**Hand-over note: big-game fly reel, after the visit to the saltwater guides' shop**

They equip guides and travelling anglers who fish for tuna and giant trevally with 13 to 15 weight rods. They want a large-arbor saltwater fly reel to sell under their own name, 400 a year. It is a premium product: finish and feel come before price, though they will compare quotes.

What they need:

- **Line:** 730 m of 50 lb braid plus a full 14-weight line, which they reckon at 250 cm³ of room.
- **Winding:** at least 180 mm of line per turn of the handle, even on the last of the backing. The angler must be able to gain line whatever the drag is set to.
- **Drag:** at least 50 N of pull on full backing, and under 5 N when slack. No more than four turns between the two, in steps of 2.5 N or less that stay put. It must take hold within 15° of the spool turning back, and a run should be heard.
- **Palm:** anglers also brake with a hand on the spool's edge.
- **Handle:** takes 50 N sideways. Its weight is balanced within 10%, so that the reel doesn't shake in a fast run.
- **Mass:** 460 g at most, without line.
- **Case:** pocket 155 mm square and 125 mm deep, handle and knob included.
- **Rod:** foot to the AFFTA standard, 63 to 73 mm long and 13 to 15 mm wide, with a 9 mm saddle radius.
- **Service:** the spool comes off on a beach with nothing but a coin. The dealer changes left to right hand wind without extra parts.

The reel lives in salt spray, gets rinsed after use and is stored with the drag slack.

We have our usual means: CNC lathes and mills, grinding, presses, tumbling and a small assembly room. Suppliers do castings, mouldings, sheet work, laser and water-jet cutting, springs, heat treatment, plating, anodising, painting, and catalogue bearings, seals and fasteners.

---

**Line room and line speed**

1. **A 135 mm spool on a 63.5 mm arbor, driven 1:1.** The bare arbor winds 2π × 31.75 = 199 mm a turn. Filled to 60 mm radius, the channel holds π(60² − 31.75²) × 35.7 = 291 cm³. The alternative is a small arbor with gears. An arbor of 32 mm gives 100 mm a turn, so it needs a gear pair near 2:1, which carries the fish's pull and adds mass and places for salt. The price of direct drive is that the handle spins backward in a run.

2. **The brake works only on line running out.** In an anti-reverse reel the handle stands still, but the hand winds through the brake: with the drag at 10 N, nobody can gain line against 11 N. Here the handle sits on the spool, and a ratchet lets the brake turn freely when winding in.

**Turning 50 N of pull into a brake**

3. **One large cork ring.** Full backing reaches 51.7 mm radius, so the brake needs 50 × 0.0517 = 2.6 N·m. The ring is 60 mm outside and 42 mm inside, with a mean radius of 25.8 mm. With graphited cork at an assumed friction of 0.25 it needs 2.6 / (0.25 × 0.0258) = 400 N. A sealed stack of small plates at 10 mm radius needs 1,040 N in all, or about 350 N on each of three faces. It keeps salt out, but adds plates, splines and shaft seals that rub even at slack drag. I take the open cork, which can be rinsed and reached. It is bonded to the standing disc, so the heat goes into the aluminium spool.

4. **Spring and knob.** A spring of 2.8 mm wire gives 161 N/mm. The M5 × 0.8 draw bar moves 2.8 mm in 3.5 turns, and the spring goes from 0.1 to 2.9 mm of compression: 16 N to about 465 N. Full torque is 0.25 × 465 × 0.0258 = 3.0 N·m. Dry cork at 0.4 gives 4.8 N·m, or 150 N of line at the bare arbor; that is the strength case. Both ends are positive stops: the knob's insert meets the stop nut, and the bar's collar meets the shaft. Eighteen detents a turn make 63 steps; twelve would make 42, and dry cork on the bare arbor would then step 3.5 N. The holes sit at 11.4 mm radius, as at 11 mm they would leave under 0.2 mm to the screw heads.

5. **Thrust stays out of the spool's ball bearings.** Two 688 bearings carry the spool radially. The spring pushes through an 8 × 16 × 5 thrust bearing and a relieved washer onto the front bearing's outer ring, then through the spool, cork and disc. A 6000 bearing takes it to the shaft at 465 / 1,960 = 0.24 of its static rating. The loop closes between shaft flange and detent plate, so the frame's arms carry none of it.

**Catching the spool, either hand**

6. **Thirty teeth and two pawls.** They catch within 12°. A roller clutch has less lost motion, but its hardened rollers dislike salt and it must be pressed out and turned for the other hand. The teeth are symmetric. To change hands, each pawl is turned over and its spring moves to the opposite block, so there are four blocks. Three sprung pins in the disc ride over 24 dimples in the spool's back and sound the run.

**An open rim without a gap for line**

7. **A dish with two arms.** A frame closed all round in front of the rear flange would be 38 × 3.3 × 399 mm, or 135 g, and a front ring would cover the palming rim. Arms 34 and 26 mm wide take about 20 g. Their tips run 1.9 mm deep in a groove behind the rim, so line finds no straight slit. The rear flange runs 0.6 mm inside the frame.

8. **Shaft in strain-hardened 316, 8 mm with a 5.2 mm bore.** With 150 N at the front end of the line channel, the moment at the 8 mm section's root is 150 × 39.7 = 5,960 N·mm. Over a section modulus of 41 mm³ that is 145 MPa, against a 550 MPa yield.

9. **Handle at 51.8 mm, balanced by brass.** I size for 60 N. At the knob's bulb it bends the axle's root by 60 × 24.2 / 15.4 = 94 MPa. Handle and counterweight sides weigh about 11 g each.

**Making 400 a year**

- Frame and spool: 6061-T6 from bar, turned and milled, then anodised. Foot: milled from the same alloy and clear anodised. Casting tools don't pay at this volume. Inside corners suit the cutters, and the spool's second bearing seat is bored in soft jaws.
- Shaft: turned and milled, journals ground. Draw bar, handle axle and stop nut: turned 316.
- Thrust washer: turned 316, with its bearing face ground.
- Ratchet disc: turned and milled 6061-T6, hard anodised. Tooth gaps are wider than the cutter.
- Pawls and spring blocks: milled, in 316 and 6061-T6.
- Cap, drag knob and handle seat: turned aluminium, the drag knob also milled hollow. Handle knob and click pins: turned acetal. Bushings and knob insert: turned phosphor bronze. Counterweight: turned brass, painted.
- Detent and name plates: laser cut, the name plate then engraved on the mill. Cork: cut from sheet. Knob washer: turned PTFE.
- Springs: coiled from stainless wire, the drag spring with ground ends.
- Bought: bearings, screws, ball, key pin, clips, shims, backing, leather gloves.

**Assembly**

1. Screw shaft and detent plate to the frame with the same three screws. Add foot, name plate and spring blocks.
2. Bond the cork to the disc. Press in its bearing, and fit the click springs, pins and clips.
3. Slide the disc onto the shaft and fit the snap ring. Add pawl springs, pawls, bushings and screws.
4. Press the bearings into the spool. Fit handle and counterweight with flush screws from the line side.
5. Pick the shim (0.1 to 1 mm) that makes the spring just press at slack, judged by the pull as in the check below, with everything up to the stop nut fitted once without the key pin. Then put it on the draw bar and press in the key pin. Fit spool, thrust washer, thrust bearing, drag spring, draw bar and cap.
6. Fit washer, drag knob and stop nut. Wind on the backing.

**Check against the brief**

- Line room 250 cm³: met, about 290.
- 180 mm a turn: met, 199 at the bare arbor.
- Gaining line at any setting: met, the ratchet frees the brake.
- 50 N on full backing: 58 N by calculation, to be tested. It holds only while friction stays above about 0.22; oiled cork misses it. A ring that has met oil must be replaced.
- Slack under 5 N: 2 N graphited and 3 N dry on full backing by calculation for the cork alone, to be tested with the click pins' drag on top. With the 0.5 mm shim as drawn, dry cork on the bare arbor would just miss it, at 5.2 N. So the shim is picked for at most 2.5 N there on graphited cork, as dry cork pulls 1.6 times as much, or 4 N. A shim 0.05 mm thinner takes 8 N off the spring and halves the pull, at 1 N less in full drag.
- Four turns: met, 3.5.
- Steps of 2.5 N: 0.9 N graphited and 1.4 N dry on full backing, to be tested with the cork. Dry cork on the bare arbor gives 145 / 63 = 2.3 N, near enough to the limit to need the same test. The steps stay put: the M5 thread's lead angle is 3.3°, below the 5.7° at which even a friction of 0.1 locks it, and the ball rests in a hole.
- Take-up within 15°: met, 12°.
- Audible run: to be tested.
- Palming: not met yet. The rim is open all round, but can get too hot for a bare hand in a long run. A leather glove comes with each reel, and the heat test must show whether it is enough (see below).
- Handle 50 N: to be tested. The axle holds by calculation, at 94 MPa against a 550 MPa yield, but an arm's tip may move some 0.8 mm across at 60 N, in 1.0 mm of room. Its movement under the line's 150 N is still to be worked out, and the arms must be stiffened if they rub.
- Balance within 10%: met, about 3%.
- **Mass 460 g: missed, about 500 g by estimate.** The thrust bearing, the 6000 bearing and a stiff frame cost it. With 75 g of backing that is 575 g, against my own aim of 530 g. The drag knob is hollow, as a solid one weighs 8.5 g more; the 3.5 mm left at its back bends at some 465 × 8 / (44 × 2.04) = 41 MPa. Windows in the frame's back must save what stiffness allows, to be worked out. The thin floor there weighs only some 28 g, so even with half of it gone some 26 g will stay over, which is a question for the shop.
- Case: met, 139 mm high, 135 mm wide and 114 mm deep at full drag.
- Foot: met, 63.5 × 13.2 mm, saddle radius 9 mm.
- Coin and hand change: met. A coin undoes the stop nut, the knob unscrews by hand and the spool slides off forward; the other hand uses the same pawls and springs. With the spool off, the nut, the knob and its washer are loose parts to look after.
- Salt spray: to be tested. There are no seals beyond those of the radial bearings, and the thrust bearing is open 420 steel, so rinsing and grease matter. The drag knob's hollow can hold water, so it must be rinsed with the knob off.
- Price: not costed; our hours and the suppliers' prices must be added up before we quote.

Two more trade-offs. At slack drag the end cap runs 0.8 mm from the draw bar's head, and cork wear closes that gap, so the cork must be replaced before it loses that much. Until then a thicker shim restores the spring's force, but the key pin has to be pressed out to change it. And 100 m of line at 50 N puts 5 kJ into a spool of roughly 150 g, some 37 °C, which needs a test on long runs. On a 30 °C day that makes 67 °C and can burn the palm that brakes, so each reel comes with a leather glove, and its name plate is engraved "Hot rim: wear glove" beside the shop's name. All 730 m at 50 N would add 270 °C if no heat escaped, so the cooling in a long run must be worked out before the heat test, and the spool given more surface if the glove can't cope. An acetal ring on the rim would not do: 10 N of palming over 50 m makes 500 J, which heats 5 g of acetal by nearly 70 °C.

The windows in the frame's back are not in the model that follows, and the name plate is drawn there without its engraving. Release waits for the windows, for the heat test with a gloved hand on the rim, and for the shop's answer on the mass still over and on the glove.

design.py (build123d, millimetres) builds the pieces and their assembly, and ends with product, the parts list, where each made piece names the folder of its shop programs. Its other words: bodies: what moves as one, the first standing still; joins: how the copies of a body hold; joints: a tree, each at 0 in the pose drawn; holds_by: the pair that keeps a setting, or hand, or load; flexible: thin and springy; stops: copies that meet at the end of a range; couples: gears, screws, belts and cables; followers: pushed along until they touch; springs: their two ends; cables: drawn only; order: each copy with the way it comes from, and how far; show: about six seconds of the product at work; stands: false if it is held, hung or bolted down; mounted: what a wall, door or bench holds; in_place: wound, tied or threaded where it sits; carries: the load of its use; yearly: how many are made in a year; spec: the ratings, loads, sizes and flows of such a product. Part 1 of 2:

FILE: design.py
"""Large-arbor fly reel with a draw-bar cork drag, set up for left-hand wind.

Round pieces have z along the reel's axis, pointing to the back, and y toward the foot.
"""
from math import asin, cos, degrees, hypot, pi, radians, sin, sqrt, tan

from build123d import *


# Stations along the axis, behind the face of the palming rim
FLANGE_FRONT, FLANGE_BACK = 3.3, 5.8
HUB_END, RECESS_FLOOR = 9.7, 38.5
REAR_FLANGE, FRAME_EDGE = 42, 54.8
FLANGE_ROOT, BRAKE_FACE, HUB_BACK = 41, 43, 44.5
PAD_TOP, FRAME_FLOOR, WELL_FLOOR, PLATE_SEAT, BOSS_FACE = 48, 53.2, 59, 62, 63.5

# Stainless bearings; the sealed radial ones in N7 seats against a shoulder
# Spool: two 688, for radial load only
BEARING_BORE, BEARING_D, BEARING_W, INNER_RING_D = 8, 16, 5, 10.6
SEAT_D, SHOULDER_D = BEARING_D - 0.014, 14.6
FRONT_BEARING, REAR_BEARING = 26, HUB_BACK - BEARING_W
# Drag: thrust ball bearing F8-16M, 8 x 16 x 5, static rating 4 kN; its housing race floats, so that it takes no radial load
RACE_W, RACE_PLAY = 5, 0.2
# Ratchet disc: 6000, static rating 1.96 kN, four times the drag's thrust
DISC_BORE, DISC_BEARING_D, DISC_BEARING_W, DISC_INNER_RING_D = 10, 26, 8, 15.1
DISC_SEAT_D, DISC_SHOULDER_D, DISC_BEARING = DISC_BEARING_D - 0.017, 23.5, 47.3

# Spool
RIM_R, RIM_INNER_R, REAR_FLANGE_R = 67.5, 61.2, 61.3
ARBOR_R, RECESS_R, HUB_R, RECESS_FILLET = 31.75, 29.75, 10.25, 3
RIM_GROOVES, GROOVE_W, GROOVE_DEPTH = (2.6, 3.9), 1, 0.25
RIM_HOLES, RIM_HOLE_D, RIM_HOLE_R = 42, 2.5, 64.3
UNDERCUT_W, RIM_WEB = 4, 2.4  # the groove behind the rim, in which the arms' tips run
SPOKES, WINDOW_R, WINDOW_CORNER = 8, 58.2, 4
SPOKE_WAIST, SPOKE_WAIST_R, SPOKE_ARC = 13.2, 56, 64
SLOT_R, SLOT_L, SLOT_W, SLOT_END = 45.9, 21.6, 7.8, 2.7
ARBOR_HOLES, ARBOR_HOLE_D, ARBOR_ROWS = 12, 12.5, (15, 28.7)
HANDLE_R, HANDLE_BOSS_D = 51.8, 14.8
EDGE_BREAK = 0.25
LINE_BREAK, SINK_BORE = 0.4, 6.5  # on the line side; the bore lets a back-chamfer cutter through
DIMPLES, DIMPLE_BALL, DIMPLE_DEPTH = 24, 5, 0.3  # click track
CAP_THREAD, CAP_PITCH, HUB_THREAD_L = 18, 0.75, 7  # inside the hub, where a lathe tool reaches
SPOOL_POSE = 5

# Frame
FRAME_R, FRAME_BORE_R, FRAME_CORNER = 65.2, 61.9, 4.8
FOOT_ARM_W, GUARD_ARM_W, ARM_ROUND = 34, 26, 1.7
ARM_TIP, ARM_TIP_R, ARM_TAPER = 3.9, 63.3, (7.3, 11)
RIM_ROUND, RIM_ROUND_ARC = 1, (-73, 69)  # the rounding ends at the arms' fillets
GUARD_HOLE_D, GUARD_HOLES = 6, (19, 31)
FLOOR_R, FRAME_FILLET, FLOOR_CORNER, BOSS_D = 61.7, 3, 6.5, 35
DOME_R, DOME_TOP, WELL_R, WELL_FLOOR_R = 37, 61.5, 34, 16  # the back is dished round the disc's bearing
PAD_X, PAD_W, PAD_NOSE, RIB_W = 45, 44, 34.8, 12
TAP_DEPTH, TAP_DRILL_DEPTH = 4.8, 5.5

# Foot, to the AFFTA fly reel foot standard
FOOT_L, FOOT_W, SADDLE_R, TONGUE_TAPER, TONGUE_TIP, FOOT_CORNER = 63.5, 13.2, 9, 7, 0.7, 3
PEDESTAL_L, FOOT_H, FOOT_TOP, FOOT_AT = 28, 3.8, 2.6, 29.5
FOOT_SCREW_X, FOOT_SCREW_SINK, FOOT_SINK_D = 7.5, 1.5, 8

# Handle, counterweight and cap
SEAT_OD, SEAT_T = 14.5, 4
GRIP_L, GRIP_BASE_R, GRIP_BULB_R, GRIP_MOUTH_D = 31, 7.3, 8.3, 8.4
GRIP_BORE, GRIP_BORE_L, GRIP_PLAY = 6, 14, 0.15
AXLE_FOOT_D, AXLE_FOOT_T, AXLE_TAP = 11, 1.2, 7.2
AXLE_RELIEF_D, AXLE_RELIEF_L = 4.2, 1.4  # takes the knob screw's thread run-out, so that its head seats
WEIGHT_D, WEIGHT_T = 14.5, 7.7
WEIGHT_TAP, WEIGHT_DRILL = 4.6, 5.7
WEIGHT_SINK_D = 5.4  # clears the screw's cone and thread run-out, so that it clamps the flange
CAP_D = 22.5
CAP_SPIGOT, CAP_BORE, CAP_WALL = 5.5, 15.2, 1.2

# Main shaft and draw bar
JOURNAL_D, DISC_JOURNAL_D, SPIGOT_D = BEARING_BORE - 0.01, DISC_BORE - 0.01, BEARING_BORE - 0.03
SHAFT_BORE, SHAFT_TIP, SHAFT_STEP, SHAFT_CHAMFER, COLLAR_D = 5.2, 11, HUB_BACK + 1, 0.6, 13
LOBE_R, LOBE_D, LOBE_T, LOBE_ANGLE = 7, 7, 3, 15
CLIP_GROOVE_D, CLIP_GROOVE_W, CLIP_T = 9.6, 1.1, 1  # DIN 471 10 x 1
KEY_D, KEY_L, KEY_SLOT_W, KEY_SLOT_L = 2, 8, 2.2, 6
BAR_D, BAR_PITCH, BAR_THREAD_L = 5, 0.8, 11
BAR_HEAD_D, BAR_HEAD_T, BAR_COLLAR_D = 14, 1.5, 7.9
STUD_D, STUD_PITCH, STUD_RUNOUT = 4, 0.7, 1.2  # left-hand thread
BAR_TIP_D, BAR_TIP_L, BAR_CHAMFER = 3, 2.1, 0.2
DRAG_TURNS, DRAG_SET = 3.5, 1
SHIM_T = 0.5  # picked from 0.1 to 1 so that the spring just presses at slack drag; a thicker one takes up cork wear
THRUST_BORE, THRUST_T, THRUST_RELIEF_D, THRUST_STEP = 9, 1.5, 14, 0.5

# Ratchet disc, cork and clicker
TEETH, TOOTH_R, ROOT_R, GAP_W, GAP_CORNER = 30, 32.5, 30, 4.2, 1.25
DISC_T, DISC_HUB_D, DISC_BOSS_D, DISC_BOSS_T, DISC_SPIGOT = 4, 29, 39, 6, 0.5
CORK_D, CORK_ID, CORK_T, CORK_PLAY = 60, 42, 1.5, 0.2
CLICKS, CLICK_R, CLICK_D, CLICK_HEAD_L, CLICK_POCKET, CLICK_PLAY = 3, 17, 3, 3.6, 5, 0.15
STEM_D, STEM_HOLE_D, STEM_TAIL = 2, 2.2, 0.8
E_CLIP_GROOVE_D, E_CLIP_GROOVE_W, E_CLIP_D, E_CLIP_T = 1.5, 0.45, 4, 0.4  # DIN 6799 1.5

# Pawls and spring blocks
PAWL_R, PAWL_REACH, PAWL_T, PAWL_BOSS_D, PAWL_BORE = 39.5, 17, 2.8, 8.6, 5.5
EAR_L, EAR_W, BUSH_HEAD_D, BUSH_SEAT, PAWL_PLAY = 11.5, 4, 8, 0.8, 0.3
BLOCK_L, BLOCK_W, BLOCK_T, BLOCK_X, BLOCK_Y = 17.5, 7, 4, 9, 4.5
BLOCK_HOLES, BLOCK_POCKET_D, BLOCK_POCKET_L, BLOCK_POCKET_Z = (7.7, 14), 2.5, 4, 2.3

# Drag knob and plates
PLATE_D, PLATE_T, PLATE_BORE, DETENTS, DETENT_R, DETENT_D, BALL_D = 32, 2, 5.5, 18, 11.4, 2.2, 4
WASHER_ID, WASHER_T = 28, 1
KNOB_D, KNOB_T, KNOB_SPIGOT, KNOB_RECESS_D = 32, 14.5, 0.6, 10
HOLLOW_R, HOLLOW_W, HOLLOW_DEPTH, HOLLOW_ARC, HOLLOW_STARTS = 10, 6, 11, 110, (45, 205)  # two arcs, clear of the detent ball
PLUG_D, PLUG_L, PLUG_TAP, KNOB_POCKET_D, KNOB_LIP_D, KNOB_LIP = 5, 4, 5.5, 4.2, 3.6, 0.45
INSERT_D, INSERT_L, INSERT_FLANGE_T, INSERT_GRIP = 8, 6.5, 1, 0.04
NUT_D, NUT_L, NUT_CHAMFER, NUT_GRIP, COIN_SLOT_W, COIN_SLOT_DEPTH = 9.5, 8, 0.5, 3.5, 2, 1.5
NAME_R, NAME_W, NAME_T, NAME_HOLES = 56, 6.5, 0.8, (-17, 17)

# Backing
LINE_EDGE_R, LINE_CROWN, LINE_RIDGE, LINE_DIP = 47.5, 4.2, 1.3, 0.13

HITCH = [(51, 42, 34, [0.5, 0, 0.9]), (65.4, 73.6, 37, [0.8, 0, 0.55]), (65.8, 80, 36.9, [1, 0, 0.18]),
         (65.8, 90, 36.8, [1, 0, 0]), (65.8, 102, 36.8, [1, 0, -0.2]), (65.8, 103.4, 35, [0, -1, 0]),
         (65.8, 103.4, 24, [0, -1, 0]), (65.8, 102, 22.2, [-1, 0, 0.2]), (65.8, 90, 22.2, [-1, 0, 0])]

# Screws: clearance holes and countersunk heads
CLEAR = {2.5: 2.9, 3: 3.4}
HEAD = 2.24

# Places that follow from the sizes
DISC_FACE = BRAKE_FACE + CORK_T
SLOT_ANGLES = [k * 360 / SPOKES for k in range(SPOKES) if k % 4 != 2]
FOOT_SINK_Z = (FOOT_SINK_D - 3 * HEAD) / 2 - FOOT_SCREW_SINK
WALL_R = (FRAME_R + FRAME_BORE_R) / 2
DISC_SEAT = DISC_BEARING - DISC_FACE
SHAFT_END = PLATE_SEAT - 0.3
DISC_COLLAR = DISC_BEARING + DISC_BEARING_W
THRUST_RACE = FRONT_BEARING - THRUST_T - RACE_W
PLATE_FACE = PLATE_SEAT + PLATE_T
KNOB_FACE = PLATE_FACE + WASHER_T - KNOB_SPIGOT
INSERT_SEAT = INSERT_L - INSERT_FLANGE_T
PLUG_AT = KNOB_FACE + KNOB_T
BAR_TRAVEL, BAR_DRAWN = DRAG_TURNS * BAR_PITCH, DRAG_SET * BAR_PITCH
BAR_SLACK = CAP_WALL + 0.8
BAR_AT = BAR_SLACK + BAR_DRAWN
SPRING_AT = BAR_AT + BAR_HEAD_T + SHIM_T
BAR_COLLAR_END = SHAFT_TIP - BAR_TRAVEL - BAR_SLACK
KEY_AT = SHAFT_TIP - BAR_SLACK + KEY_D / 2 + 0.5
NUT_FACE = KNOB_FACE + INSERT_L - BAR_SLACK
BAR_L, STUD_END = NUT_FACE - STUD_RUNOUT, NUT_FACE + NUT_GRIP
NUT_TAP, NUT_BORE_L = NUT_GRIP + 1.5 * STUD_PITCH, NUT_GRIP + BAR_TIP_L
BALL_AT = PLATE_FACE + sqrt(BALL_D**2 - DETENT_D**2) / 2
CLICK_TIP = BRAKE_FACE - DIMPLE_DEPTH
E_CLIP_AT = DISC_FACE + DISC_BOSS_T + 0.3 - CLICK_TIP
CLICK_L = E_CLIP_AT + E_CLIP_GROOVE_W + STEM_TAIL
BLOCK_TOP = PAD_TOP - BLOCK_T
BUSH_D, BUSH_L, BUSH_HEAD_T = PAWL_BORE - 0.05, BLOCK_T + BUSH_SEAT, BLOCK_T - PAWL_T - PAWL_PLAY
AXLE_D, AXLE_L = GRIP_BORE - GRIP_PLAY, AXLE_FOOT_T + GRIP_BORE_L + 2 * GRIP_PLAY
SEAT_RECESS_D, SEAT_FLOOR = AXLE_FOOT_D + 0.1, SEAT_T - AXLE_FOOT_T

# Springs: wire, outside diameter, active coils, free length, fitted length
# The drag spring, with ground ends, gives 161 N/mm and 465 N at the stop
DRAG_SPRING = (2.8, 14.2, 2.25, 15.6, THRUST_RACE - SPRING_AT)
PAWL_SPRING = (0.3, 2.3, 9, 8, BLOCK_Y + BLOCK_POCKET_L - EAR_W / 2)
CLICK_SPRING = (0.3, 2.8, 4, 4.4, DISC_FACE + CLICK_POCKET - CLICK_TIP - CLICK_HEAD_L)
DETENT_SPRING = (0.5, 3.8, 6, 9.5, PLUG_AT - PLUG_L - BALL_AT - BALL_D / 2)

# Half sections of the turned pieces: (radius, z) or (radius, z, corner radius)
SPOOL_FACE = [(RIM_R, 0, 1.8), (RIM_INNER_R, 0, 0.8), (RIM_INNER_R, FLANGE_FRONT, 1.5), (RECESS_R, FLANGE_FRONT, 1.8)]
SPOOL_RECESS = [(RECESS_R, RECESS_FLOOR, RECESS_FILLET), (HUB_R, RECESS_FLOOR, RECESS_FILLET), (HUB_R, HUB_END)]
HUB_CORE_R = (CAP_THREAD - CAP_PITCH) / 2
CHAMBER_R = (BEARING_D + RACE_PLAY) / 2
SPOOL_BORE = [(HUB_CORE_R, THRUST_RACE - 1.5), (CHAMBER_R, THRUST_RACE - 1), (CHAMBER_R, FRONT_BEARING), (SEAT_D / 2, FRONT_BEARING + 0.4),
              (SEAT_D / 2, FRONT_BEARING + BEARING_W), (SHOULDER_D / 2, FRONT_BEARING + BEARING_W)]
SPOOL_REAR = [(SHOULDER_D / 2, REAR_BEARING), (SEAT_D / 2, REAR_BEARING), (SEAT_D / 2, HUB_BACK, 0.3)]
SPOOL_BOSS = [(HUB_R, HUB_BACK, 0.3), (HUB_R, BRAKE_FACE, 0.5)]
SPOOL_CHANNEL = [(REAR_FLANGE_R, BRAKE_FACE, 0.3), (REAR_FLANGE_R, REAR_FLANGE, 0.3), (ARBOR_R, FLANGE_ROOT, 2.5),
                 (ARBOR_R, FLANGE_BACK, 2.5), (RIM_R, FLANGE_BACK, 1)]
FRAME_CUP = [(ARM_TIP_R, ARM_TIP), (ARM_TIP_R, ARM_TAPER[0]), (FRAME_BORE_R, ARM_TAPER[1]), (FRAME_BORE_R, PAD_TOP),
             (WELL_R, PAD_TOP), (WELL_R, FRAME_FLOOR), (WELL_FLOOR_R, WELL_FLOOR)]
FRAME_BACK = [(PLATE_D / 2 + 0.1, PLATE_SEAT), (PLATE_D / 2 + 0.1, BOSS_FACE), (BOSS_D / 2, BOSS_FACE, 0.6),
              (BOSS_D / 2, DOME_TOP, 1.5), (DOME_R, FRAME_EDGE, 30), (FRAME_R, FRAME_EDGE, FRAME_CORNER)]
SHAFT_FRONT = [(JOURNAL_D / 2, SHAFT_TIP + SHAFT_CHAMFER), (JOURNAL_D / 2, SHAFT_STEP), (DISC_JOURNAL_D / 2, SHAFT_STEP),
               (DISC_JOURNAL_D / 2, DISC_COLLAR), (COLLAR_D / 2, DISC_COLLAR)]
SHAFT_BACK = [(SPIGOT_D / 2 - 0.4, SHAFT_END), (SPIGOT_D / 2, SHAFT_END - 0.4), (SPIGOT_D / 2, WELL_FLOOR)]
DISC_BACK = [(DISC_HUB_D / 2, DISC_SEAT + DISC_BEARING_W, 0.3), (DISC_HUB_D / 2, DISC_BOSS_T), (DISC_BOSS_D / 2, DISC_BOSS_T),
             (DISC_BOSS_D / 2, DISC_T), (TOOTH_R, DISC_T)]
DISC_FRONT = [((CORK_ID - CORK_PLAY) / 2, -DISC_SPIGOT), ((CORK_ID - CORK_PLAY) / 2, 0), (TOOTH_R, 0)]
DISC_INSIDE = [(DISC_SEAT_D / 2, DISC_SEAT + DISC_BEARING_W, 0.3), (DISC_SEAT_D / 2, DISC_SEAT), (DISC_SHOULDER_D / 2, DISC_SEAT),
               (DISC_SHOULDER_D / 2, -DISC_SPIGOT)]
GRIP_SIDE = [(GRIP_BASE_R, 0), (GRIP_BASE_R, 2.5, 20), (5.9, 12.5, 35), (9.3, 27.6, GRIP_BULB_R), (4.6, GRIP_L)]
CLICK_SIDE = [((CLICK_D - CLICK_PLAY) / 2, 0, 1.3), ((CLICK_D - CLICK_PLAY) / 2, CLICK_HEAD_L)]
WEIGHT_SIDE = [(WEIGHT_D / 2, 0), (WEIGHT_D / 2, WEIGHT_T, 1.5)]
CAP_SIDE = [(CAP_D / 2, 0, 0.7), (CAP_D / 2, HUB_END, 0.3)]
CAP_RELIEF_D, CAP_RELIEF_W = CAP_THREAD - 1.1, 1.5
KNOB_SIDE = [(WASHER_ID / 2 - 0.1, 0), (WASHER_ID / 2 - 0.1, KNOB_SPIGOT), (KNOB_D / 2, KNOB_SPIGOT, 0.4), (KNOB_D / 2, KNOB_T, 2)]

UP = (Align.CENTER, Align.CENTER, Align.MIN)
DOWN = (Align.CENTER, Align.CENTER, Align.MAX)


def polar(radius, angle):
    return radius * cos(radians(angle)), radius * sin(radians(angle))


def rounded(outline):
    """A polygon whose corners are rounded where a point has a third number."""
    with BuildSketch() as sketch:
        Polygon(*[point[:2] for point in outline], align=None)
        for x, y, *radius in outline:
            if radius:
                fillet(sketch.vertices().sort_by_distance((x, y, 0))[0], radius[0])
    return sketch.sketch


def mirrored(side):
    return [(-x, *rest) for x, *rest in reversed(side)]


def half_section(outline):
    return Plane.XZ * rounded(outline)


def facing(z):
    """The plane at z from which holes go toward the back."""
    return Plane((0, 0, z), x_dir=(1, 0, 0), z_dir=(0, 0, -1))


def window_sketch():
    """The opening between two spokes, whose sides are arcs."""
    centre_y = SPOKE_WAIST / 2 + SPOKE_ARC
    with BuildSketch() as window:
        Circle(WINDOW_R)
        with Locations((SPOKE_WAIST_R, centre_y)):
            Circle(SPOKE_ARC, mode=Mode.INTERSECT)
        with Locations(Rot(Z=360 / SPOKES) * Pos(SPOKE_WAIST_R, -centre_y)):
            Circle(SPOKE_ARC, mode=Mode.INTERSECT)
        fillet(window.vertices(), WINDOW_CORNER)
    return window.sketch


def slot_sketch():
    """An oval of four arcs in the middle of a spoke."""
    reach, bulge = SLOT_L / 2 - SLOT_END, SLOT_W / 2 - SLOT_END
    side = SLOT_END + (reach**2 + bulge**2) / (2 * bulge)
    with BuildSketch() as slot:
        for way in (1, -1):
            with Locations((SLOT_R, way * (side - SLOT_W / 2))):
                Circle(side, mode=Mode.ADD if way > 0 else Mode.INTERSECT)
        fillet(slot.vertices(), SLOT_END)
    return slot.sketch


def port_sketch():
    """Eight windows and six slots; handle and counterweight stand on the two plain spokes."""
    with BuildSketch() as ports:
        with PolarLocations(0, SPOKES):
            add(window_sketch())
        with Locations([Rot(Z=angle) for angle in SLOT_ANGLES]):
            add(slot_sketch())
        with PolarLocations(HANDLE_R, 2, 90):
            Circle(HANDLE_BOSS_D / 2, mode=Mode.SUBTRACT)
        fillet([v for v in ports.vertices() if hypot(v.X, abs(v.Y) - HANDLE_R) < HANDLE_BOSS_D / 2 + 0.01], SLOT_END)
    return ports.sketch

def make_spool():
    thread = [(CAP_THREAD / 2, HUB_END), (CAP_THREAD / 2, HUB_END + HUB_THREAD_L), (HUB_CORE_R, HUB_END + HUB_THREAD_L)]
    with BuildPart() as spool:
        revolve(half_section(SPOOL_FACE + SPOOL_RECESS + thread + SPOOL_BORE + SPOOL_REAR + SPOOL_BOSS + SPOOL_CHANNEL), Axis.Z)
        with BuildSketch(Plane.XY.offset(RIM_WEB)):
            Circle(RIM_HOLE_R + UNDERCUT_W / 2)
            Circle(RIM_HOLE_R - UNDERCUT_W / 2, mode=Mode.SUBTRACT)
        extrude(amount=FLANGE_BACK, mode=Mode.SUBTRACT)
        with Locations([(0, 0, z) for z in RIM_GROOVES]):
            Torus(RIM_R + GROOVE_W / 2 - GROOVE_DEPTH, GROOVE_W / 2, mode=Mode.SUBTRACT)
        extrude(port_sketch(), ARBOR_ROWS[0] / 2, dir=(0, 0, 1), mode=Mode.SUBTRACT)
        for z, size in ((FLANGE_FRONT, EDGE_BREAK), (FLANGE_BACK, LINE_BREAK)):
            flange = spool.faces().filter_by(Plane.XY).filter_by_position(Axis.Z, z - 0.1, z + 0.1).sort_by(SortBy.AREA)[-1]
            chamfer([edge for port in flange.inner_wires() if port.length < 150 for edge in port.edges()], size)
        with Locations(facing(0)), PolarLocations(RIM_HOLE_R, RIM_HOLES, 90):
            CounterSinkHole(RIM_HOLE_D / 2, RIM_HOLE_D / 2 + EDGE_BREAK, FLANGE_BACK, 90)
        with PolarLocations(HANDLE_R, 2, 90):
            Cylinder(SINK_BORE / 2, FLANGE_BACK, align=UP, mode=Mode.SUBTRACT)
        with Locations((0, 0, FLANGE_BACK)), PolarLocations(HANDLE_R, 2, 90):
            Cone(SINK_BORE / 2, 4 * HEAD / 2, (4 * HEAD - SINK_BORE) / 2, align=DOWN, mode=Mode.SUBTRACT)
        for row, z in enumerate(ARBOR_ROWS):
            with Locations((0, 0, z)), PolarLocations(RECESS_R, ARBOR_HOLES, row * 180 / ARBOR_HOLES):
                Cylinder(ARBOR_HOLE_D / 2, 6, rotation=(0, 90, 0), mode=Mode.SUBTRACT)
        with Locations((0, 0, CLICK_TIP + DIMPLE_BALL / 2)), PolarLocations(CLICK_R, DIMPLES):
            Sphere(DIMPLE_BALL / 2, mode=Mode.SUBTRACT)
    return spool.part


def arm_angle(width):
    """From the middle of an arm to the centre of its round edge."""
    return degrees(asin((width / 2 - ARM_ROUND) / WALL_R))

def floor_sketch():
    """The frame's floor, between the two pads for the pawls and the rib under the foot arm."""
    pad = [(PAD_W / 2, 2 * FLOOR_R), (PAD_W / 2, PAD_X, 1), (8, PAD_X, FLOOR_CORNER), (4, PAD_NOSE, 4)]
    rib = [(RIB_W / 2, 2 * FLOOR_R), (RIB_W / 2, PAD_NOSE, 4)]
    with BuildSketch() as floor:
        Circle(FLOOR_R)
        with PolarLocations(0, 2, 90):
            add(rounded(pad + mirrored(pad)), mode=Mode.SUBTRACT)
        add(rounded(rib + mirrored(rib)), mode=Mode.SUBTRACT)
        fillet([v for v in floor.vertices() if Vector(v).length > FLOOR_R - 0.1], FLOOR_CORNER)
    return floor.sketch


ARMS = ((90, arm_angle(FOOT_ARM_W)), (270, arm_angle(GUARD_ARM_W)))
PAWL_PLACES = [Rot(Z=angle) * Pos(PAWL_R, 0) for angle in (0, 180)]
BLOCK_PLACES = [place * Pos(BLOCK_X, 0) * Rot(Z=angle) * Pos(BLOCK_Y, 0) for place in PAWL_PLACES for angle in (90, -90)]
BLOCK_SCREW_PLACES = [place * Pos(x, 0) for place in BLOCK_PLACES for x in BLOCK_HOLES]
LOBES = [polar(LOBE_R, LOBE_ANGLE + k * 120) for k in range(3)]
CLICK_SPOTS = [polar(CLICK_R, SPOOL_POSE + k * 360 / CLICKS) for k in range(CLICKS)]
NAME_SCREWS = [polar(NAME_R, angle) for angle in NAME_HOLES]


def make_frame():
    with BuildPart() as floor:
        extrude(Pos(Z=PAD_TOP) * floor_sketch(), FRAME_FLOOR - PAD_TOP, dir=(0, 0, 1))
        fillet(floor.edges().group_by(Axis.Z)[-1], FRAME_FILLET)
    with BuildPart() as keep:
        with Locations((0, 0, REAR_FLANGE)):
            Cylinder(FRAME_R + 2 * FRAME_FILLET, FRAME_R, align=UP)
        with BuildSketch():
            for middle, half in ARMS:
                SlotArc(CenterArc((0, 0), WALL_R, middle - half, 2 * half, mode=Mode.PRIVATE), 2 * ARM_ROUND)
        extrude(amount=REAR_FLANGE, dir=(0, 0, 1))
        fillet([edge for edge in keep.edges().group_by(Axis.Z)[2] if edge.radius < FRAME_R + 1], FRAME_FILLET)
    cup = [(FRAME_R, ARM_TIP), *FRAME_CUP, (0, WELL_FLOOR), (0, PLATE_SEAT)]
    corner = [(FRAME_R - 2, REAR_FLANGE), (FRAME_R, REAR_FLANGE, RIM_ROUND), (FRAME_R, REAR_FLANGE + 2),
              (FRAME_R + 2, REAR_FLANGE - 2)]
    with BuildPart() as frame:
        revolve(half_section(cup + FRAME_BACK), Axis.Z)
        add(keep.part, mode=Mode.INTERSECT)
        add(floor.part, mode=Mode.SUBTRACT)
        for start in (RIM_ROUND_ARC[0], 180 - RIM_ROUND_ARC[1]):
            revolve(Rot(Z=start) * half_section(corner), Axis.Z, RIM_ROUND_ARC[1] - RIM_ROUND_ARC[0], mode=Mode.SUBTRACT)
        Hole(BEARING_BORE / 2)
        with Locations(LOBES):
            Hole(CLEAR[2.5] / 2)
        with Locations(NAME_SCREWS):
            Hole(1.25)
        with Locations(facing(PAD_TOP)), Locations(PAWL_PLACES):
            Hole(PAWL_BORE / 2, BUSH_SEAT)
        with Locations(facing(PAD_TOP)), Locations(PAWL_PLACES + BLOCK_SCREW_PLACES):
            Hole(1.25, TAP_DEPTH)
            Hole(2.05 / 2, TAP_DRILL_DEPTH)
        with Locations([(x, FRAME_BORE_R, FOOT_AT) for x in (-FOOT_SCREW_X, FOOT_SCREW_X)]):
            Cylinder(1.5, 10, rotation=(90, 0, 0), mode=Mode.SUBTRACT)
        with Locations([(0, -FRAME_BORE_R, z) for z in GUARD_HOLES]):
            Cylinder(GUARD_HOLE_D / 2, 10, rotation=(90, 0, 0), mode=Mode.SUBTRACT)
    return frame.part


def tongue_radius(x):
    return SADDLE_R + TONGUE_TIP + (FOOT_L / 2 - x) * tan(radians(TONGUE_TAPER))


def foot_sketch():
    with BuildSketch() as plan:
        RectangleRounded(FOOT_L, FOOT_W, FOOT_CORNER)
    return plan.sketch


def make_foot():
    """x along the rod, z = 0 at the bottom of the saddle."""
    with BuildPart() as foot:
        extrude(Pos(Z=FOOT_TOP) * foot_sketch(), -SADDLE_R)
        with BuildSketch(Plane.XY.offset(SADDLE_R)):
            side = [(FOOT_L / 2, SADDLE_R), (FOOT_L / 2, tongue_radius(FOOT_L / 2)),
                    (PEDESTAL_L / 2, tongue_radius(PEDESTAL_L / 2)), (PEDESTAL_L / 2, 3 * SADDLE_R)]
            Polygon(*side, *mirrored(side), align=None)
        revolve(axis=Axis((0, 0, SADDLE_R), (1, 0, 0)), mode=Mode.INTERSECT)
        with Locations((0, 0, -FOOT_H - FRAME_R)):
            Cylinder(FRAME_R, 2 * FOOT_W, rotation=(90, 0, 0), mode=Mode.SUBTRACT)
        with Locations((0, 0, FOOT_SINK_Z)), GridLocations(2 * FOOT_SCREW_X, 0, 2, 1):
            CounterSinkHole(CLEAR[3] / 2, FOOT_SINK_D / 2, None, 90)
    return foot.part


def lobe_sketch():
    with BuildSketch() as lobes:
        Circle(COLLAR_D / 2 + 0.2)
        with Locations(LOBES):
            Circle(LOBE_D / 2)
        fillet([v for v in lobes.vertices() if Vector(v).length < LOBE_R], 3.5)
    return lobes.sketch


def make_main_shaft():
    """The slot in its tip takes the draw bar's key pin."""
    side = [(JOURNAL_D / 2 - SHAFT_CHAMFER, SHAFT_TIP), *SHAFT_FRONT, (COLLAR_D / 2, WELL_FLOOR), *reversed(SHAFT_BACK)]
    with BuildPart() as shaft:
        revolve(half_section([(0, SHAFT_TIP), *side, (0, SHAFT_END)]), Axis.Z)
        extrude(Pos(Z=WELL_FLOOR) * lobe_sketch(), LOBE_T, dir=(0, 0, -1))
        with BuildSketch(Plane.XY.offset(DISC_BEARING)):
            Circle(DISC_BORE)
            Circle(CLIP_GROOVE_D / 2, mode=Mode.SUBTRACT)
        extrude(amount=-CLIP_GROOVE_W, mode=Mode.SUBTRACT)
        with Locations((0, 0, PLATE_SEAT)):
            Hole(SHAFT_BORE / 2)
            with Locations(LOBES):
                Hole(1.25, PLATE_SEAT - DISC_COLLAR)
        with Locations((0, 0, SHAFT_TIP)):
            Box(2 * BEARING_BORE, KEY_SLOT_W, KEY_SLOT_L, align=UP, mode=Mode.SUBTRACT)
    return shaft.part


def make_draw_bar():
    """At full drag the collar meets the shaft. A cross pin keys the bar, and its thread is left whole."""
    with BuildPart() as bar:
        Cylinder(BAR_HEAD_D / 2, BAR_HEAD_T, align=UP)
        Cylinder(BAR_COLLAR_D / 2, BAR_COLLAR_END, align=UP)
        for d, length in ((BAR_D, BAR_L), (STUD_D, STUD_END), (BAR_TIP_D, STUD_END + BAR_TIP_L)):
            Cylinder(d / 2, length, align=UP)
            chamfer(bar.edges().group_by(Axis.Z)[-1], BAR_CHAMFER)
        with Locations((0, 0, KEY_AT)):
            Cylinder(KEY_D / 2, 2 * BAR_D, rotation=(0, 90, 0), mode=Mode.SUBTRACT)
    return bar.part


def make_ratchet_disc():
    """z = 0 under the cork, which a spigot centres. The teeth are symmetric, to hold either way."""
    with BuildPart() as disc:
        revolve(half_section(DISC_INSIDE + DISC_FRONT + DISC_BACK[::-1]), Axis.Z)
        with BuildSketch(), PolarLocations(ROOT_R + GAP_W, TEETH, -PAWL_REACH):
            RectangleRounded(2 * GAP_W, GAP_W, GAP_CORNER)
        extrude(amount=DISC_T, mode=Mode.SUBTRACT)
        with Locations(facing(-DISC_SPIGOT)), Locations([(x, -y) for x, y in CLICK_SPOTS]):
            CounterBoreHole(STEM_HOLE_D / 2, CLICK_D / 2, DISC_SPIGOT + CLICK_POCKET)
    return disc.part


def cork_sketch():
    """An unbroken ring; the clicker runs inside it."""
    with BuildSketch() as ring:
        Circle(CORK_D / 2)
        Circle(CORK_ID / 2, mode=Mode.SUBTRACT)
    return ring.sketch


def make_cork_facing():
    with BuildPart() as cork:
        extrude(cork_sketch(), CORK_T, dir=(0, 0, 1))
    return cork.part


def make_click_pin():
    """Its stem passes through the disc, where an E-clip keeps it when the spool is off."""
    stem = [(STEM_D / 2, CLICK_HEAD_L), (STEM_D / 2, E_CLIP_AT), (E_CLIP_GROOVE_D / 2, E_CLIP_AT),
            (E_CLIP_GROOVE_D / 2, CLICK_L - STEM_TAIL), (STEM_D / 2, CLICK_L - STEM_TAIL), (STEM_D / 2, CLICK_L)]
    with BuildPart() as pin:
        revolve(half_section([(0, 0), *CLICK_SIDE, *stem, (0, CLICK_L)]), Axis.Z)
    return pin.part


def pawl_sketch():
    """The nose lies against a tooth's flank and rides out on its ramp; the spring bears on the ear."""
    flank = -GAP_W / 2
    nose = [(ROOT_R + 0.2, flank, 1.1), (TOOTH_R + 2.5, flank, 2), (PAWL_R + 1, 10), (PAWL_R - 4, 12),
            (TOOTH_R + 1, 2.2, 3), (ROOT_R + 0.2, flank + 1.7, 0.6)]
    with BuildSketch() as pawl:
        Circle(PAWL_BOSS_D / 2)
        with Locations(Pos(-PAWL_R, 0) * Rot(Z=-PAWL_REACH)):
            add(rounded(nose))
        with Locations((EAR_L / 2, 0)):
            RectangleRounded(EAR_L, EAR_W, 1)
        fillet([v for v in pawl.vertices() if abs(Vector(v).length - PAWL_BOSS_D / 2) < 0.01], 1.6)
    return pawl.sketch


def make_pawl():
    with BuildPart() as pawl:
        extrude(pawl_sketch(), PAWL_T, dir=(0, 0, 1))
        Hole(PAWL_BORE / 2)
    return pawl.part


def make_pawl_bushing():
    """Its foot stands in a seat in the frame, which takes the pawl's thrust off the screw."""
    with BuildPart() as bushing:
        Cylinder(BUSH_HEAD_D / 2, BUSH_HEAD_T, align=UP)
        Cylinder(BUSH_D / 2, BUSH_L, align=UP)
        with Locations(facing(0)):
            CounterSinkHole(CLEAR[2.5] / 2, 2.5 * HEAD / 2, None, 90)
    return bushing.part


def block_sketch():
    with BuildSketch() as block:
        RectangleRounded(BLOCK_L, BLOCK_W, 0.8, align=(Align.MIN, Align.CENTER))
    return block.sketch


def make_spring_block():
    with BuildPart() as block:
        extrude(block_sketch(), BLOCK_T)
        with Locations(facing(0)), Locations([(x, 0) for x in BLOCK_HOLES]):
            CounterSinkHole(CLEAR[2.5] / 2, 2.5 * HEAD / 2, None, 90)
        with Locations(Plane((0, 0, BLOCK_POCKET_Z), z_dir=(-1, 0, 0))):
            Hole(BLOCK_POCKET_D / 2, BLOCK_POCKET_L)
    return block.part


def make_thrust_washer():
    """It turns with the spool, and passes the thrust through the front bearing's outer ring, not its balls, to the hub."""
    with BuildPart() as washer:
        Cylinder(BEARING_D / 2, THRUST_T, align=UP)
        with Locations((0, 0, THRUST_T)):
            CounterBoreHole(THRUST_BORE / 2, THRUST_RELIEF_D / 2, THRUST_STEP)
    return washer.part


def make_end_cap():
    end = HUB_END + CAP_SPIGOT
    spigot = [(CAP_RELIEF_D / 2, HUB_END), (CAP_RELIEF_D / 2, HUB_END + CAP_RELIEF_W), (CAP_THREAD / 2, HUB_END + CAP_RELIEF_W),
              (CAP_THREAD / 2, end - 0.5), (CAP_THREAD / 2 - 0.5, end), (0, end), (0, 0)]
    with BuildPart() as cap:
        revolve(half_section(CAP_SIDE + spigot), Axis.Z)
        with Locations((0, 0, end)):
            Hole(CAP_BORE / 2, end - CAP_WALL)
    return cap.part


def plate_sketch():
    with BuildSketch() as plate:
        Circle(PLATE_D / 2)
        Circle(PLATE_BORE / 2, mode=Mode.SUBTRACT)
        with PolarLocations(DETENT_R, DETENTS):
            Circle(DETENT_D / 2, mode=Mode.SUBTRACT)
    return plate.sketch


def make_detent_plate():
    with BuildPart() as plate:
        extrude(plate_sketch(), PLATE_T, dir=(0, 0, 1))
        with Locations((0, 0, PLATE_T)), Locations(LOBES):
            CounterSinkHole(CLEAR[2.5] / 2, 2.5 * HEAD / 2, None, 90)
    return plate.part


def make_knob_washer():
    with BuildPart() as washer:
        Cylinder(PLATE_D / 2, WASHER_T, align=UP)
        Hole(WASHER_ID / 2)
    return washer.part


def make_drag_knob():
    """A lip keeps the detent ball in its pocket. The rim is knurled on the lathe and drawn plain"""
    with BuildPart() as knob:
        revolve(half_section([(0, 0), *KNOB_SIDE, (0, KNOB_T)]), Axis.Z)
        with BuildSketch():
            for start in HOLLOW_STARTS:
                SlotArc(CenterArc((0, 0), HOLLOW_R, start, HOLLOW_ARC, mode=Mode.PRIVATE), HOLLOW_W)
        extrude(amount=HOLLOW_DEPTH, dir=(0, 0, 1), mode=Mode.SUBTRACT)
        with Locations((0, 0, KNOB_T)):
            CounterBoreHole(INSERT_D / 2, KNOB_RECESS_D / 2, KNOB_T - INSERT_SEAT)
            with Locations((DETENT_R, 0)):
                CounterBoreHole(KNOB_POCKET_D / 2, PLUG_D / 2, PLUG_TAP, KNOB_T - KNOB_LIP)
                Hole(KNOB_LIP_D / 2)
    return knob.part

def make_knob_insert():
    """The knob's bronze nut. The drag pulls its flange onto the floor of the recess."""
    with BuildPart() as insert:
        Cylinder((INSERT_D + INSERT_GRIP) / 2, INSERT_L, align=UP)
        chamfer(insert.edges().group_by(Axis.Z)[0], 0.3)
        with Locations((0, 0, INSERT_SEAT)):
            Cylinder(NUT_D / 2, INSERT_FLANGE_T, align=UP)
        Hole(BAR_D / 2)
    return insert.part


def make_stop_nut():
    """A cap nut, set onto the bar's tip with a coin. Its thread is left-hand, so a knob backed against it tightens it."""
    with BuildPart() as nut:
        Cylinder(NUT_D / 2, NUT_L, align=UP)
        chamfer(nut.edges().group_by(Axis.Z)[-1], NUT_CHAMFER)
        with Locations(facing(0)):
            CounterBoreHole((STUD_D - STUD_PITCH) / 2, STUD_D / 2, NUT_TAP, NUT_BORE_L)
        with Locations((0, 0, NUT_L)):
            Box(2 * NUT_D, COIN_SLOT_W, COIN_SLOT_DEPTH, align=DOWN, mode=Mode.SUBTRACT)
    return nut.part


def make_handle_seat():
    with BuildPart() as seat:
        Cylinder(SEAT_OD / 2, SEAT_T, align=UP)
        with Locations((0, 0, SEAT_T)):
            CounterBoreHole(SINK_BORE / 2, SEAT_RECESS_D / 2, AXLE_FOOT_T)
    return seat.part


def make_handle_knob():
    with BuildPart() as grip:
        revolve(half_section([(0, 0), *GRIP_SIDE, (0, GRIP_L)]), Axis.Z)
        with Locations((0, 0, GRIP_L)):
            CounterBoreHole(GRIP_BORE / 2, GRIP_MOUTH_D / 2, GRIP_L - GRIP_BORE_L)
    return grip.part


def make_handle_axle():
    """A post with a broad foot, tapped M4 at both ends."""
    with BuildPart() as axle:
        Cylinder(AXLE_FOOT_D / 2, AXLE_FOOT_T, align=UP)
        Cylinder(AXLE_D / 2, AXLE_L, align=UP)
        with Locations(facing(0), (0, 0, AXLE_L)):
            CounterBoreHole(1.65, 2, AXLE_TAP)
        with Locations((0, 0, AXLE_L)):
            Hole(AXLE_RELIEF_D / 2, AXLE_RELIEF_L)
    return axle.part


def make_counterweight():
    with BuildPart() as weight:
        revolve(half_section([(0, 0), *WEIGHT_SIDE, (0, WEIGHT_T)]), Axis.Z)
        with Locations(facing(0)):
            CounterBoreHole(1.65, 2, WEIGHT_TAP, WEIGHT_DRILL)
            CounterSinkHole(2, WEIGHT_SINK_D / 2, WEIGHT_TAP, 90)
    return weight.part


def name_plate_sketch():
    with BuildSketch() as strip:
        SlotArc(CenterArc((0, 0), NAME_R, NAME_HOLES[0], NAME_HOLES[1] - NAME_HOLES[0], mode=Mode.PRIVATE), NAME_W)
        with Locations(NAME_SCREWS):
            Circle(CLEAR[2.5] / 2, mode=Mode.SUBTRACT)
    return strip.sketch


def make_name_plate():
    with BuildPart() as plate:
        extrude(name_plate_sketch(), NAME_T, dir=(0, 0, 1))
    return plate.part


def coil(wire, outer, coils, free, fitted):
    return make_ring(outer - 2 * wire, outer, fitted)


def make_drag_spring():
    return coil(*DRAG_SPRING)


def make_pawl_spring():
    return coil(*PAWL_SPRING)


def make_click_spring():
    return coil(*CLICK_SPRING)


def make_detent_spring():
    return coil(*DETENT_SPRING)

def make_backing():
    front, width, root = FLANGE_BACK + 0.05, FLANGE_ROOT - FLANGE_BACK, ARBOR_R + 2.5
    rings, turns = 2 * round((LINE_EDGE_R - root) / LINE_RIDGE), 2 * round(width / LINE_RIDGE)
    side = [(root + (LINE_EDGE_R - root) * k / rings, front + LINE_DIP * (k % 2)) for k in range(rings)]
    top = [(LINE_EDGE_R + (LINE_CROWN - LINE_DIP * (k % 2)) * sin(pi * k / turns), front + (width + 0.4) * (1 - cos(pi * k / turns)) / 2)
           for k in range(turns + 1)]
    core = [(ARBOR_R + LINE_DIP * (k % 2), front + width - 2.5 - (width - 5) * k / turns) for k in range(turns + 1)]
    with BuildPart() as backing:
        revolve(half_section(side + top + [(root, front + width)] + core), Axis.Z)
    return backing.part


def make_ring(bore, outside, width):
    with BuildPart() as ring:
        Cylinder(outside / 2, width, align=UP)
        Hole(bore / 2)
    return ring.part


def make_bearing(bore, between, outside, width):
    """Its inner and outer ring."""
    inner, outer = make_ring(bore, between, width), make_ring(between + 0.2, outside, width)
    return [chamfer(ring.edges().filter_by(GeomType.CIRCLE).group_by(SortBy.RADIUS)[k], 0.3) for ring, k in ((inner, 0), (outer, -1))]


def make_snap_ring():
    with BuildPart() as ring:
        with BuildSketch():
            Circle(COLLAR_D / 2)
            with PolarLocations(COLLAR_D / 2, 2, 70, 80):
                Circle(1.6)
                Circle(0.75, mode=Mode.SUBTRACT)
            Circle(CLIP_GROOVE_D / 2, mode=Mode.SUBTRACT)
            Rectangle(1.2, COLLAR_D, align=(Align.CENTER, Align.MIN), mode=Mode.SUBTRACT)
        extrude(amount=CLIP_T)
    return ring.part


def make_e_clip():
    with BuildPart() as clip:
        add(make_ring(E_CLIP_GROOVE_D, E_CLIP_D, E_CLIP_T))
        Box(E_CLIP_D, 0.85 * E_CLIP_GROOVE_D, 2, align=(Align.MIN, Align.CENTER, Align.CENTER), mode=Mode.SUBTRACT)
    return clip.part


def make_key_pin():
    """ISO 2338"""
    with BuildPart() as pin:
        Cylinder(KEY_D / 2, KEY_L, align=UP)
        chamfer(pin.edges().filter_by(GeomType.CIRCLE), 0.2)
    return pin.part


def make_set_screw(d, length):
    """ISO 4026"""
    with BuildPart() as screw:
        Cylinder(d / 2, length, align=DOWN)
        chamfer(screw.edges().group_by(Axis.Z)[0], 0.12 * d)
        with BuildSketch():
            RegularPolygon(d / 4, 6, major_radius=False)
        extrude(amount=-0.4 * length, mode=Mode.SUBTRACT)
    return screw.part


def make_countersunk_screw(d, length):
    """ISO 10642"""
    with BuildPart() as screw:
        Cylinder(d / 2, length, align=DOWN)
        Cone(d / 2, HEAD * d / 2, (HEAD - 1) * d / 2, align=DOWN)
        with BuildSketch():
            RegularPolygon(d / 3, 6, major_radius=False)
        extrude(amount=-0.4 * d, mode=Mode.SUBTRACT)
    return screw.part


def make_round_head_screw(d, length, head_d, head_h):
    """ISO 7380"""
    with BuildPart() as screw:
        revolve(half_section([(0, -length), (d / 2, -length), (d / 2, 0), (head_d / 2, 0), (head_d / 2, head_h, 0.85 * head_h), (0, head_h)]), Axis.Z)
        with BuildSketch(Plane.XY.offset(head_h)):
            RegularPolygon(d / 3, 6, major_radius=False)
        extrude(amount=-0.6 * head_h, mode=Mode.SUBTRACT)
    return screw.part


def make_ball():
    with BuildPart() as ball:
        Sphere(BALL_D / 2)
    return ball.part


REEL = Pos(0, 0, RIM_R) * Rot(-90, 0, 180)
SPOOL = REEL * Rot(Z=SPOOL_POSE)
FLIP = Rot(X=180)
HANDLE, WEIGHT = SPOOL * Pos(0, -HANDLE_R), SPOOL * Pos(0, HANDLE_R)
FOOT = Pos(0, FOOT_AT, RIM_R + FRAME_R + FOOT_H)
CLICK_PLACES = [SPOOL * place for place in PolarLocations(CLICK_R, CLICKS)]
PAWL_SPRING_PLACES = [REEL * place * Pos(BLOCK_X, EAR_W / 2, BLOCK_TOP + BLOCK_POCKET_Z) * Rot(X=-90) for place in PAWL_PLACES]
BEARINGS = (FRONT_BEARING, REAR_BEARING)

if __name__ == "__main__":
    small_screw, foot_screw = make_countersunk_screw(2.5, 8), make_countersunk_screw(3, 6)
    name_screw = make_round_head_screw(2.5, 5, 4.7, 1.4)
    inner_ring, outer_ring = make_bearing(BEARING_BORE, INNER_RING_D, BEARING_D, BEARING_W)
    disc_inner_ring, disc_outer_ring = make_bearing(DISC_BORE, DISC_INNER_RING_D, DISC_BEARING_D, DISC_BEARING_W)
    shaft_race = make_ring(BEARING_BORE, BEARING_D - RACE_PLAY, RACE_W / 2)
    housing_race = make_ring(BEARING_BORE + RACE_PLAY, BEARING_D, RACE_W / 2)
    pawl, bushing, block, click_pin = make_pawl(), make_pawl_bushing(), make_spring_block(), make_click_pin()
    pawl_spring, click_spring, e_clip = make_pawl_spring(), make_click_spring(), make_e_clip()
    assembly = Compound(children=[
        REEL * make_frame(),  # Frame-1
        FOOT * make_foot(),  # Foot-1
        *[FOOT * Pos(x, 0, -FOOT_SCREW_SINK) * foot_screw for x in (-FOOT_SCREW_X, FOOT_SCREW_X)],  # Foot screw
        REEL * make_main_shaft(),  # Main shaft-1
        REEL * Pos(Z=PLATE_SEAT) * make_detent_plate(),  # Detent plate-1
        *[REEL * Pos(x, y, PLATE_FACE) * small_screw for x, y in LOBES],  # Plate screw
        REEL * Pos(Z=FRAME_EDGE) * make_name_plate(),  # Name plate-1
        *[REEL * Pos(x, y, FRAME_EDGE + NAME_T) * name_screw for x, y in NAME_SCREWS],  # Name plate screw
        *[REEL * place * Pos(Z=BLOCK_TOP) * block for place in BLOCK_PLACES],  # Spring block
        *[REEL * place * Pos(Z=BLOCK_TOP) * FLIP * small_screw for place in BLOCK_SCREW_PLACES],  # Block screw
        *[REEL * place * Pos(Z=PAD_TOP - PAWL_T - PAWL_PLAY / 2) * pawl for place in PAWL_PLACES],  # Pawl
        *[REEL * place * Pos(Z=BLOCK_TOP) * bushing for place in PAWL_PLACES],  # Pawl bushing
        *[REEL * place * Pos(Z=BLOCK_TOP) * FLIP * small_screw for place in PAWL_PLACES],  # Pawl screw
        *[place * pawl_spring for place in PAWL_SPRING_PLACES],  # Pawl spring
        REEL * Pos(Z=DISC_FACE) * make_ratchet_disc(),  # Ratchet disc-1
        REEL * Pos(Z=BRAKE_FACE) * make_cork_facing(),  # Cork facing-1
        *[place * Pos(Z=CLICK_TIP) * click_pin for place in CLICK_PLACES],  # Click pin
        *[place * Pos(Z=CLICK_TIP + CLICK_HEAD_L) * click_spring for place in CLICK_PLACES],  # Click spring
        *[place * Pos(Z=CLICK_TIP + E_CLIP_AT) * Rot(Z=180) * e_clip for place in CLICK_PLACES],  # Click clip
        REEL * Pos(Z=DISC_BEARING) * disc_inner_ring,  # Disc bearing inner ring-1
        REEL * Pos(Z=DISC_BEARING) * disc_outer_ring,  # Disc bearing outer ring-1
        *[REEL * Pos(Z=z) * inner_ring for z in BEARINGS],  # Bearing inner ring
        *[REEL * Pos(Z=z) * outer_ring for z in BEARINGS],  # Bearing outer ring
        REEL * Pos(Z=DISC_BEARING - CLIP_T) * make_snap_ring(),  # Snap ring-1
        SPOOL * make_spool(),  # Spool-1
        SPOOL * make_backing(),  # Backing-1
        HANDLE * Pos(Z=FLANGE_FRONT) * FLIP * make_handle_seat(),  # Handle seat-1
        HANDLE * Pos(Z=FLANGE_FRONT - SEAT_T - GRIP_PLAY) * FLIP * make_handle_knob(),  # Handle knob-1
        HANDLE * Pos(Z=FLANGE_FRONT - SEAT_FLOOR) * FLIP * make_handle_axle(),  # Handle axle-1
        HANDLE * Pos(Z=FLANGE_FRONT - SEAT_FLOOR - AXLE_L) * FLIP * make_round_head_screw(4, 6, 7.6, 2.2),  # Knob screw-1
        HANDLE * Pos(Z=FLANGE_BACK) * make_countersunk_screw(4, 10),  # Handle screw-1
        WEIGHT * Pos(Z=FLANGE_FRONT) * FLIP * make_counterweight(),  # Counterweight-1
        WEIGHT * Pos(Z=FLANGE_BACK) * make_countersunk_screw(4, 6),  # Counterweight screw-1
        REEL * Pos(Z=FRONT_BEARING - THRUST_T) * make_thrust_washer(),  # Thrust washer-1
        REEL * Pos(Z=THRUST_RACE + RACE_W / 2) * housing_race,  # Thrust bearing housing race-1
        REEL * Pos(Z=THRUST_RACE) * shaft_race,  # Thrust bearing shaft race-1
        REEL * Pos(Z=SPRING_AT) * make_drag_spring(),  # Drag spring-1
        REEL * Pos(Z=BAR_AT) * make_draw_bar(),  # Draw bar-1
        REEL * Pos(Z=BAR_AT + BAR_HEAD_T) * make_ring(BEARING_BORE, BAR_HEAD_D, SHIM_T),  # Drag shim-1
        REEL * Pos(-KEY_L / 2, 0, BAR_AT + KEY_AT) * Rot(Y=90) * make_key_pin(),  # Key pin-1
        SPOOL * make_end_cap(),  # End cap-1
        REEL * Pos(Z=PLATE_FACE) * make_knob_washer(),  # Knob washer-1
        REEL * Pos(Z=KNOB_FACE) * make_drag_knob(),  # Drag knob-1
        REEL * Pos(Z=KNOB_FACE) * make_knob_insert(),  # Knob insert-1
        REEL * Pos(DETENT_R, 0, BALL_AT) * make_ball(),  # Detent ball-1
        REEL * Pos(DETENT_R, 0, BALL_AT + BALL_D / 2) * make_detent_spring(),  # Detent spring-1
        REEL * Pos(DETENT_R, 0, PLUG_AT) * make_set_screw(PLUG_D, PLUG_L),  # Detent screw-1
        REEL * Pos(Z=BAR_AT + NUT_FACE) * make_stop_nut(),  # Stop nut-1
    ])


def at(place, x=0, y=0, z=0):
    return list((place * Pos(x, y, z)).position)


def copies(name, count):
    return [f"{name}-{k + 1}" for k in range(count)]


def made(folder, material, finish, **more):
    return {"folder": folder, "material": material, "finish": finish, **more}


def thread(male, d, pitch, start, end):
    return {"male": male, "d": d, "pitch": pitch, "from": [0, 0, start], "to": [0, 0, end]}


def put(names, way, travel):
    return {"put": names if isinstance(names, list) else [names], "from": way, "travel": travel}


def bearing(number):
    return [f"Bearing inner ring-{number}", f"Bearing outer ring-{number}"]


# For salt water. The 316 bar is bought strain-hardened, 550 MPa yield, and named by its grade only
ALUMINIUM, STAINLESS, WIRE = "aluminium 6061-T6", "stainless steel 316", "stainless spring steel 301"
LIME, BLACK = "#adb03a anodised aluminium", "#101012 anodised aluminium"
LINE_GREEN = "#8fd236 plastic"
THRUST_BEARING = {"bought": "thrust ball bearing F8-16M", "material": "stainless steel 420", "finish": "stainless steel"}
FRONT, BACK, TOP = [0, -1, 0], [0, 1, 0], [0, 0, 1]
SLACK, FULL = -360 * DRAG_SET, 360 * (DRAG_TURNS - DRAG_SET)

product = {
    "name": "Large-arbor fly reel with cork drag",
    "yearly": 400,
    "pieces": {
        "Frame": made("frame", ALUMINIUM, LIME),
        "Spool": made("spool", ALUMINIUM, LIME, threads=[thread(False, CAP_THREAD, CAP_PITCH, HUB_END, HUB_END + HUB_THREAD_L)]),
        "Foot": made("foot", ALUMINIUM, "aluminium"),
        "Main shaft": made("main_shaft", STAINLESS, "stainless steel"),
        "Detent plate": made("detent_plate", STAINLESS, "stainless steel"),
        "Name plate": made("name_plate", "aluminium 5052-H32", "aluminium"),
        "Spring block": made("spring_block", ALUMINIUM, "aluminium"),
        "Pawl": made("pawl", STAINLESS, "stainless steel"),
        "Pawl bushing": made("pawl_bushing", "phosphor bronze", "bronze"),
        "Pawl spring": made("pawl_spring", WIRE, "stainless steel"),
        "Ratchet disc": made("ratchet_disc", ALUMINIUM, "#55585a anodised aluminium"),
        "Cork facing": made("cork_facing", "cork", "cork"),
        "Click pin": made("click_pin", "acetal (POM)", "black plastic"),
        "Click spring": made("click_spring", WIRE, "stainless steel"),
        "Handle seat": made("handle_seat", ALUMINIUM, BLACK),
        "Handle knob": made("handle_knob", "acetal (POM)", "#464c54 plastic"),
        "Handle axle": made("handle_axle", STAINLESS, "stainless steel"),
        "Counterweight": made("counterweight", "brass C360", "#101012 paint"),
        "Thrust washer": made("thrust_washer", STAINLESS, "stainless steel"),
        "Drag spring": made("drag_spring", WIRE, "stainless steel"),
        "Draw bar": made("draw_bar", STAINLESS, "stainless steel", threads=[
            thread(True, BAR_D, BAR_PITCH, BAR_L - BAR_THREAD_L, BAR_L), thread(True, STUD_D, STUD_PITCH, NUT_FACE, STUD_END)]),
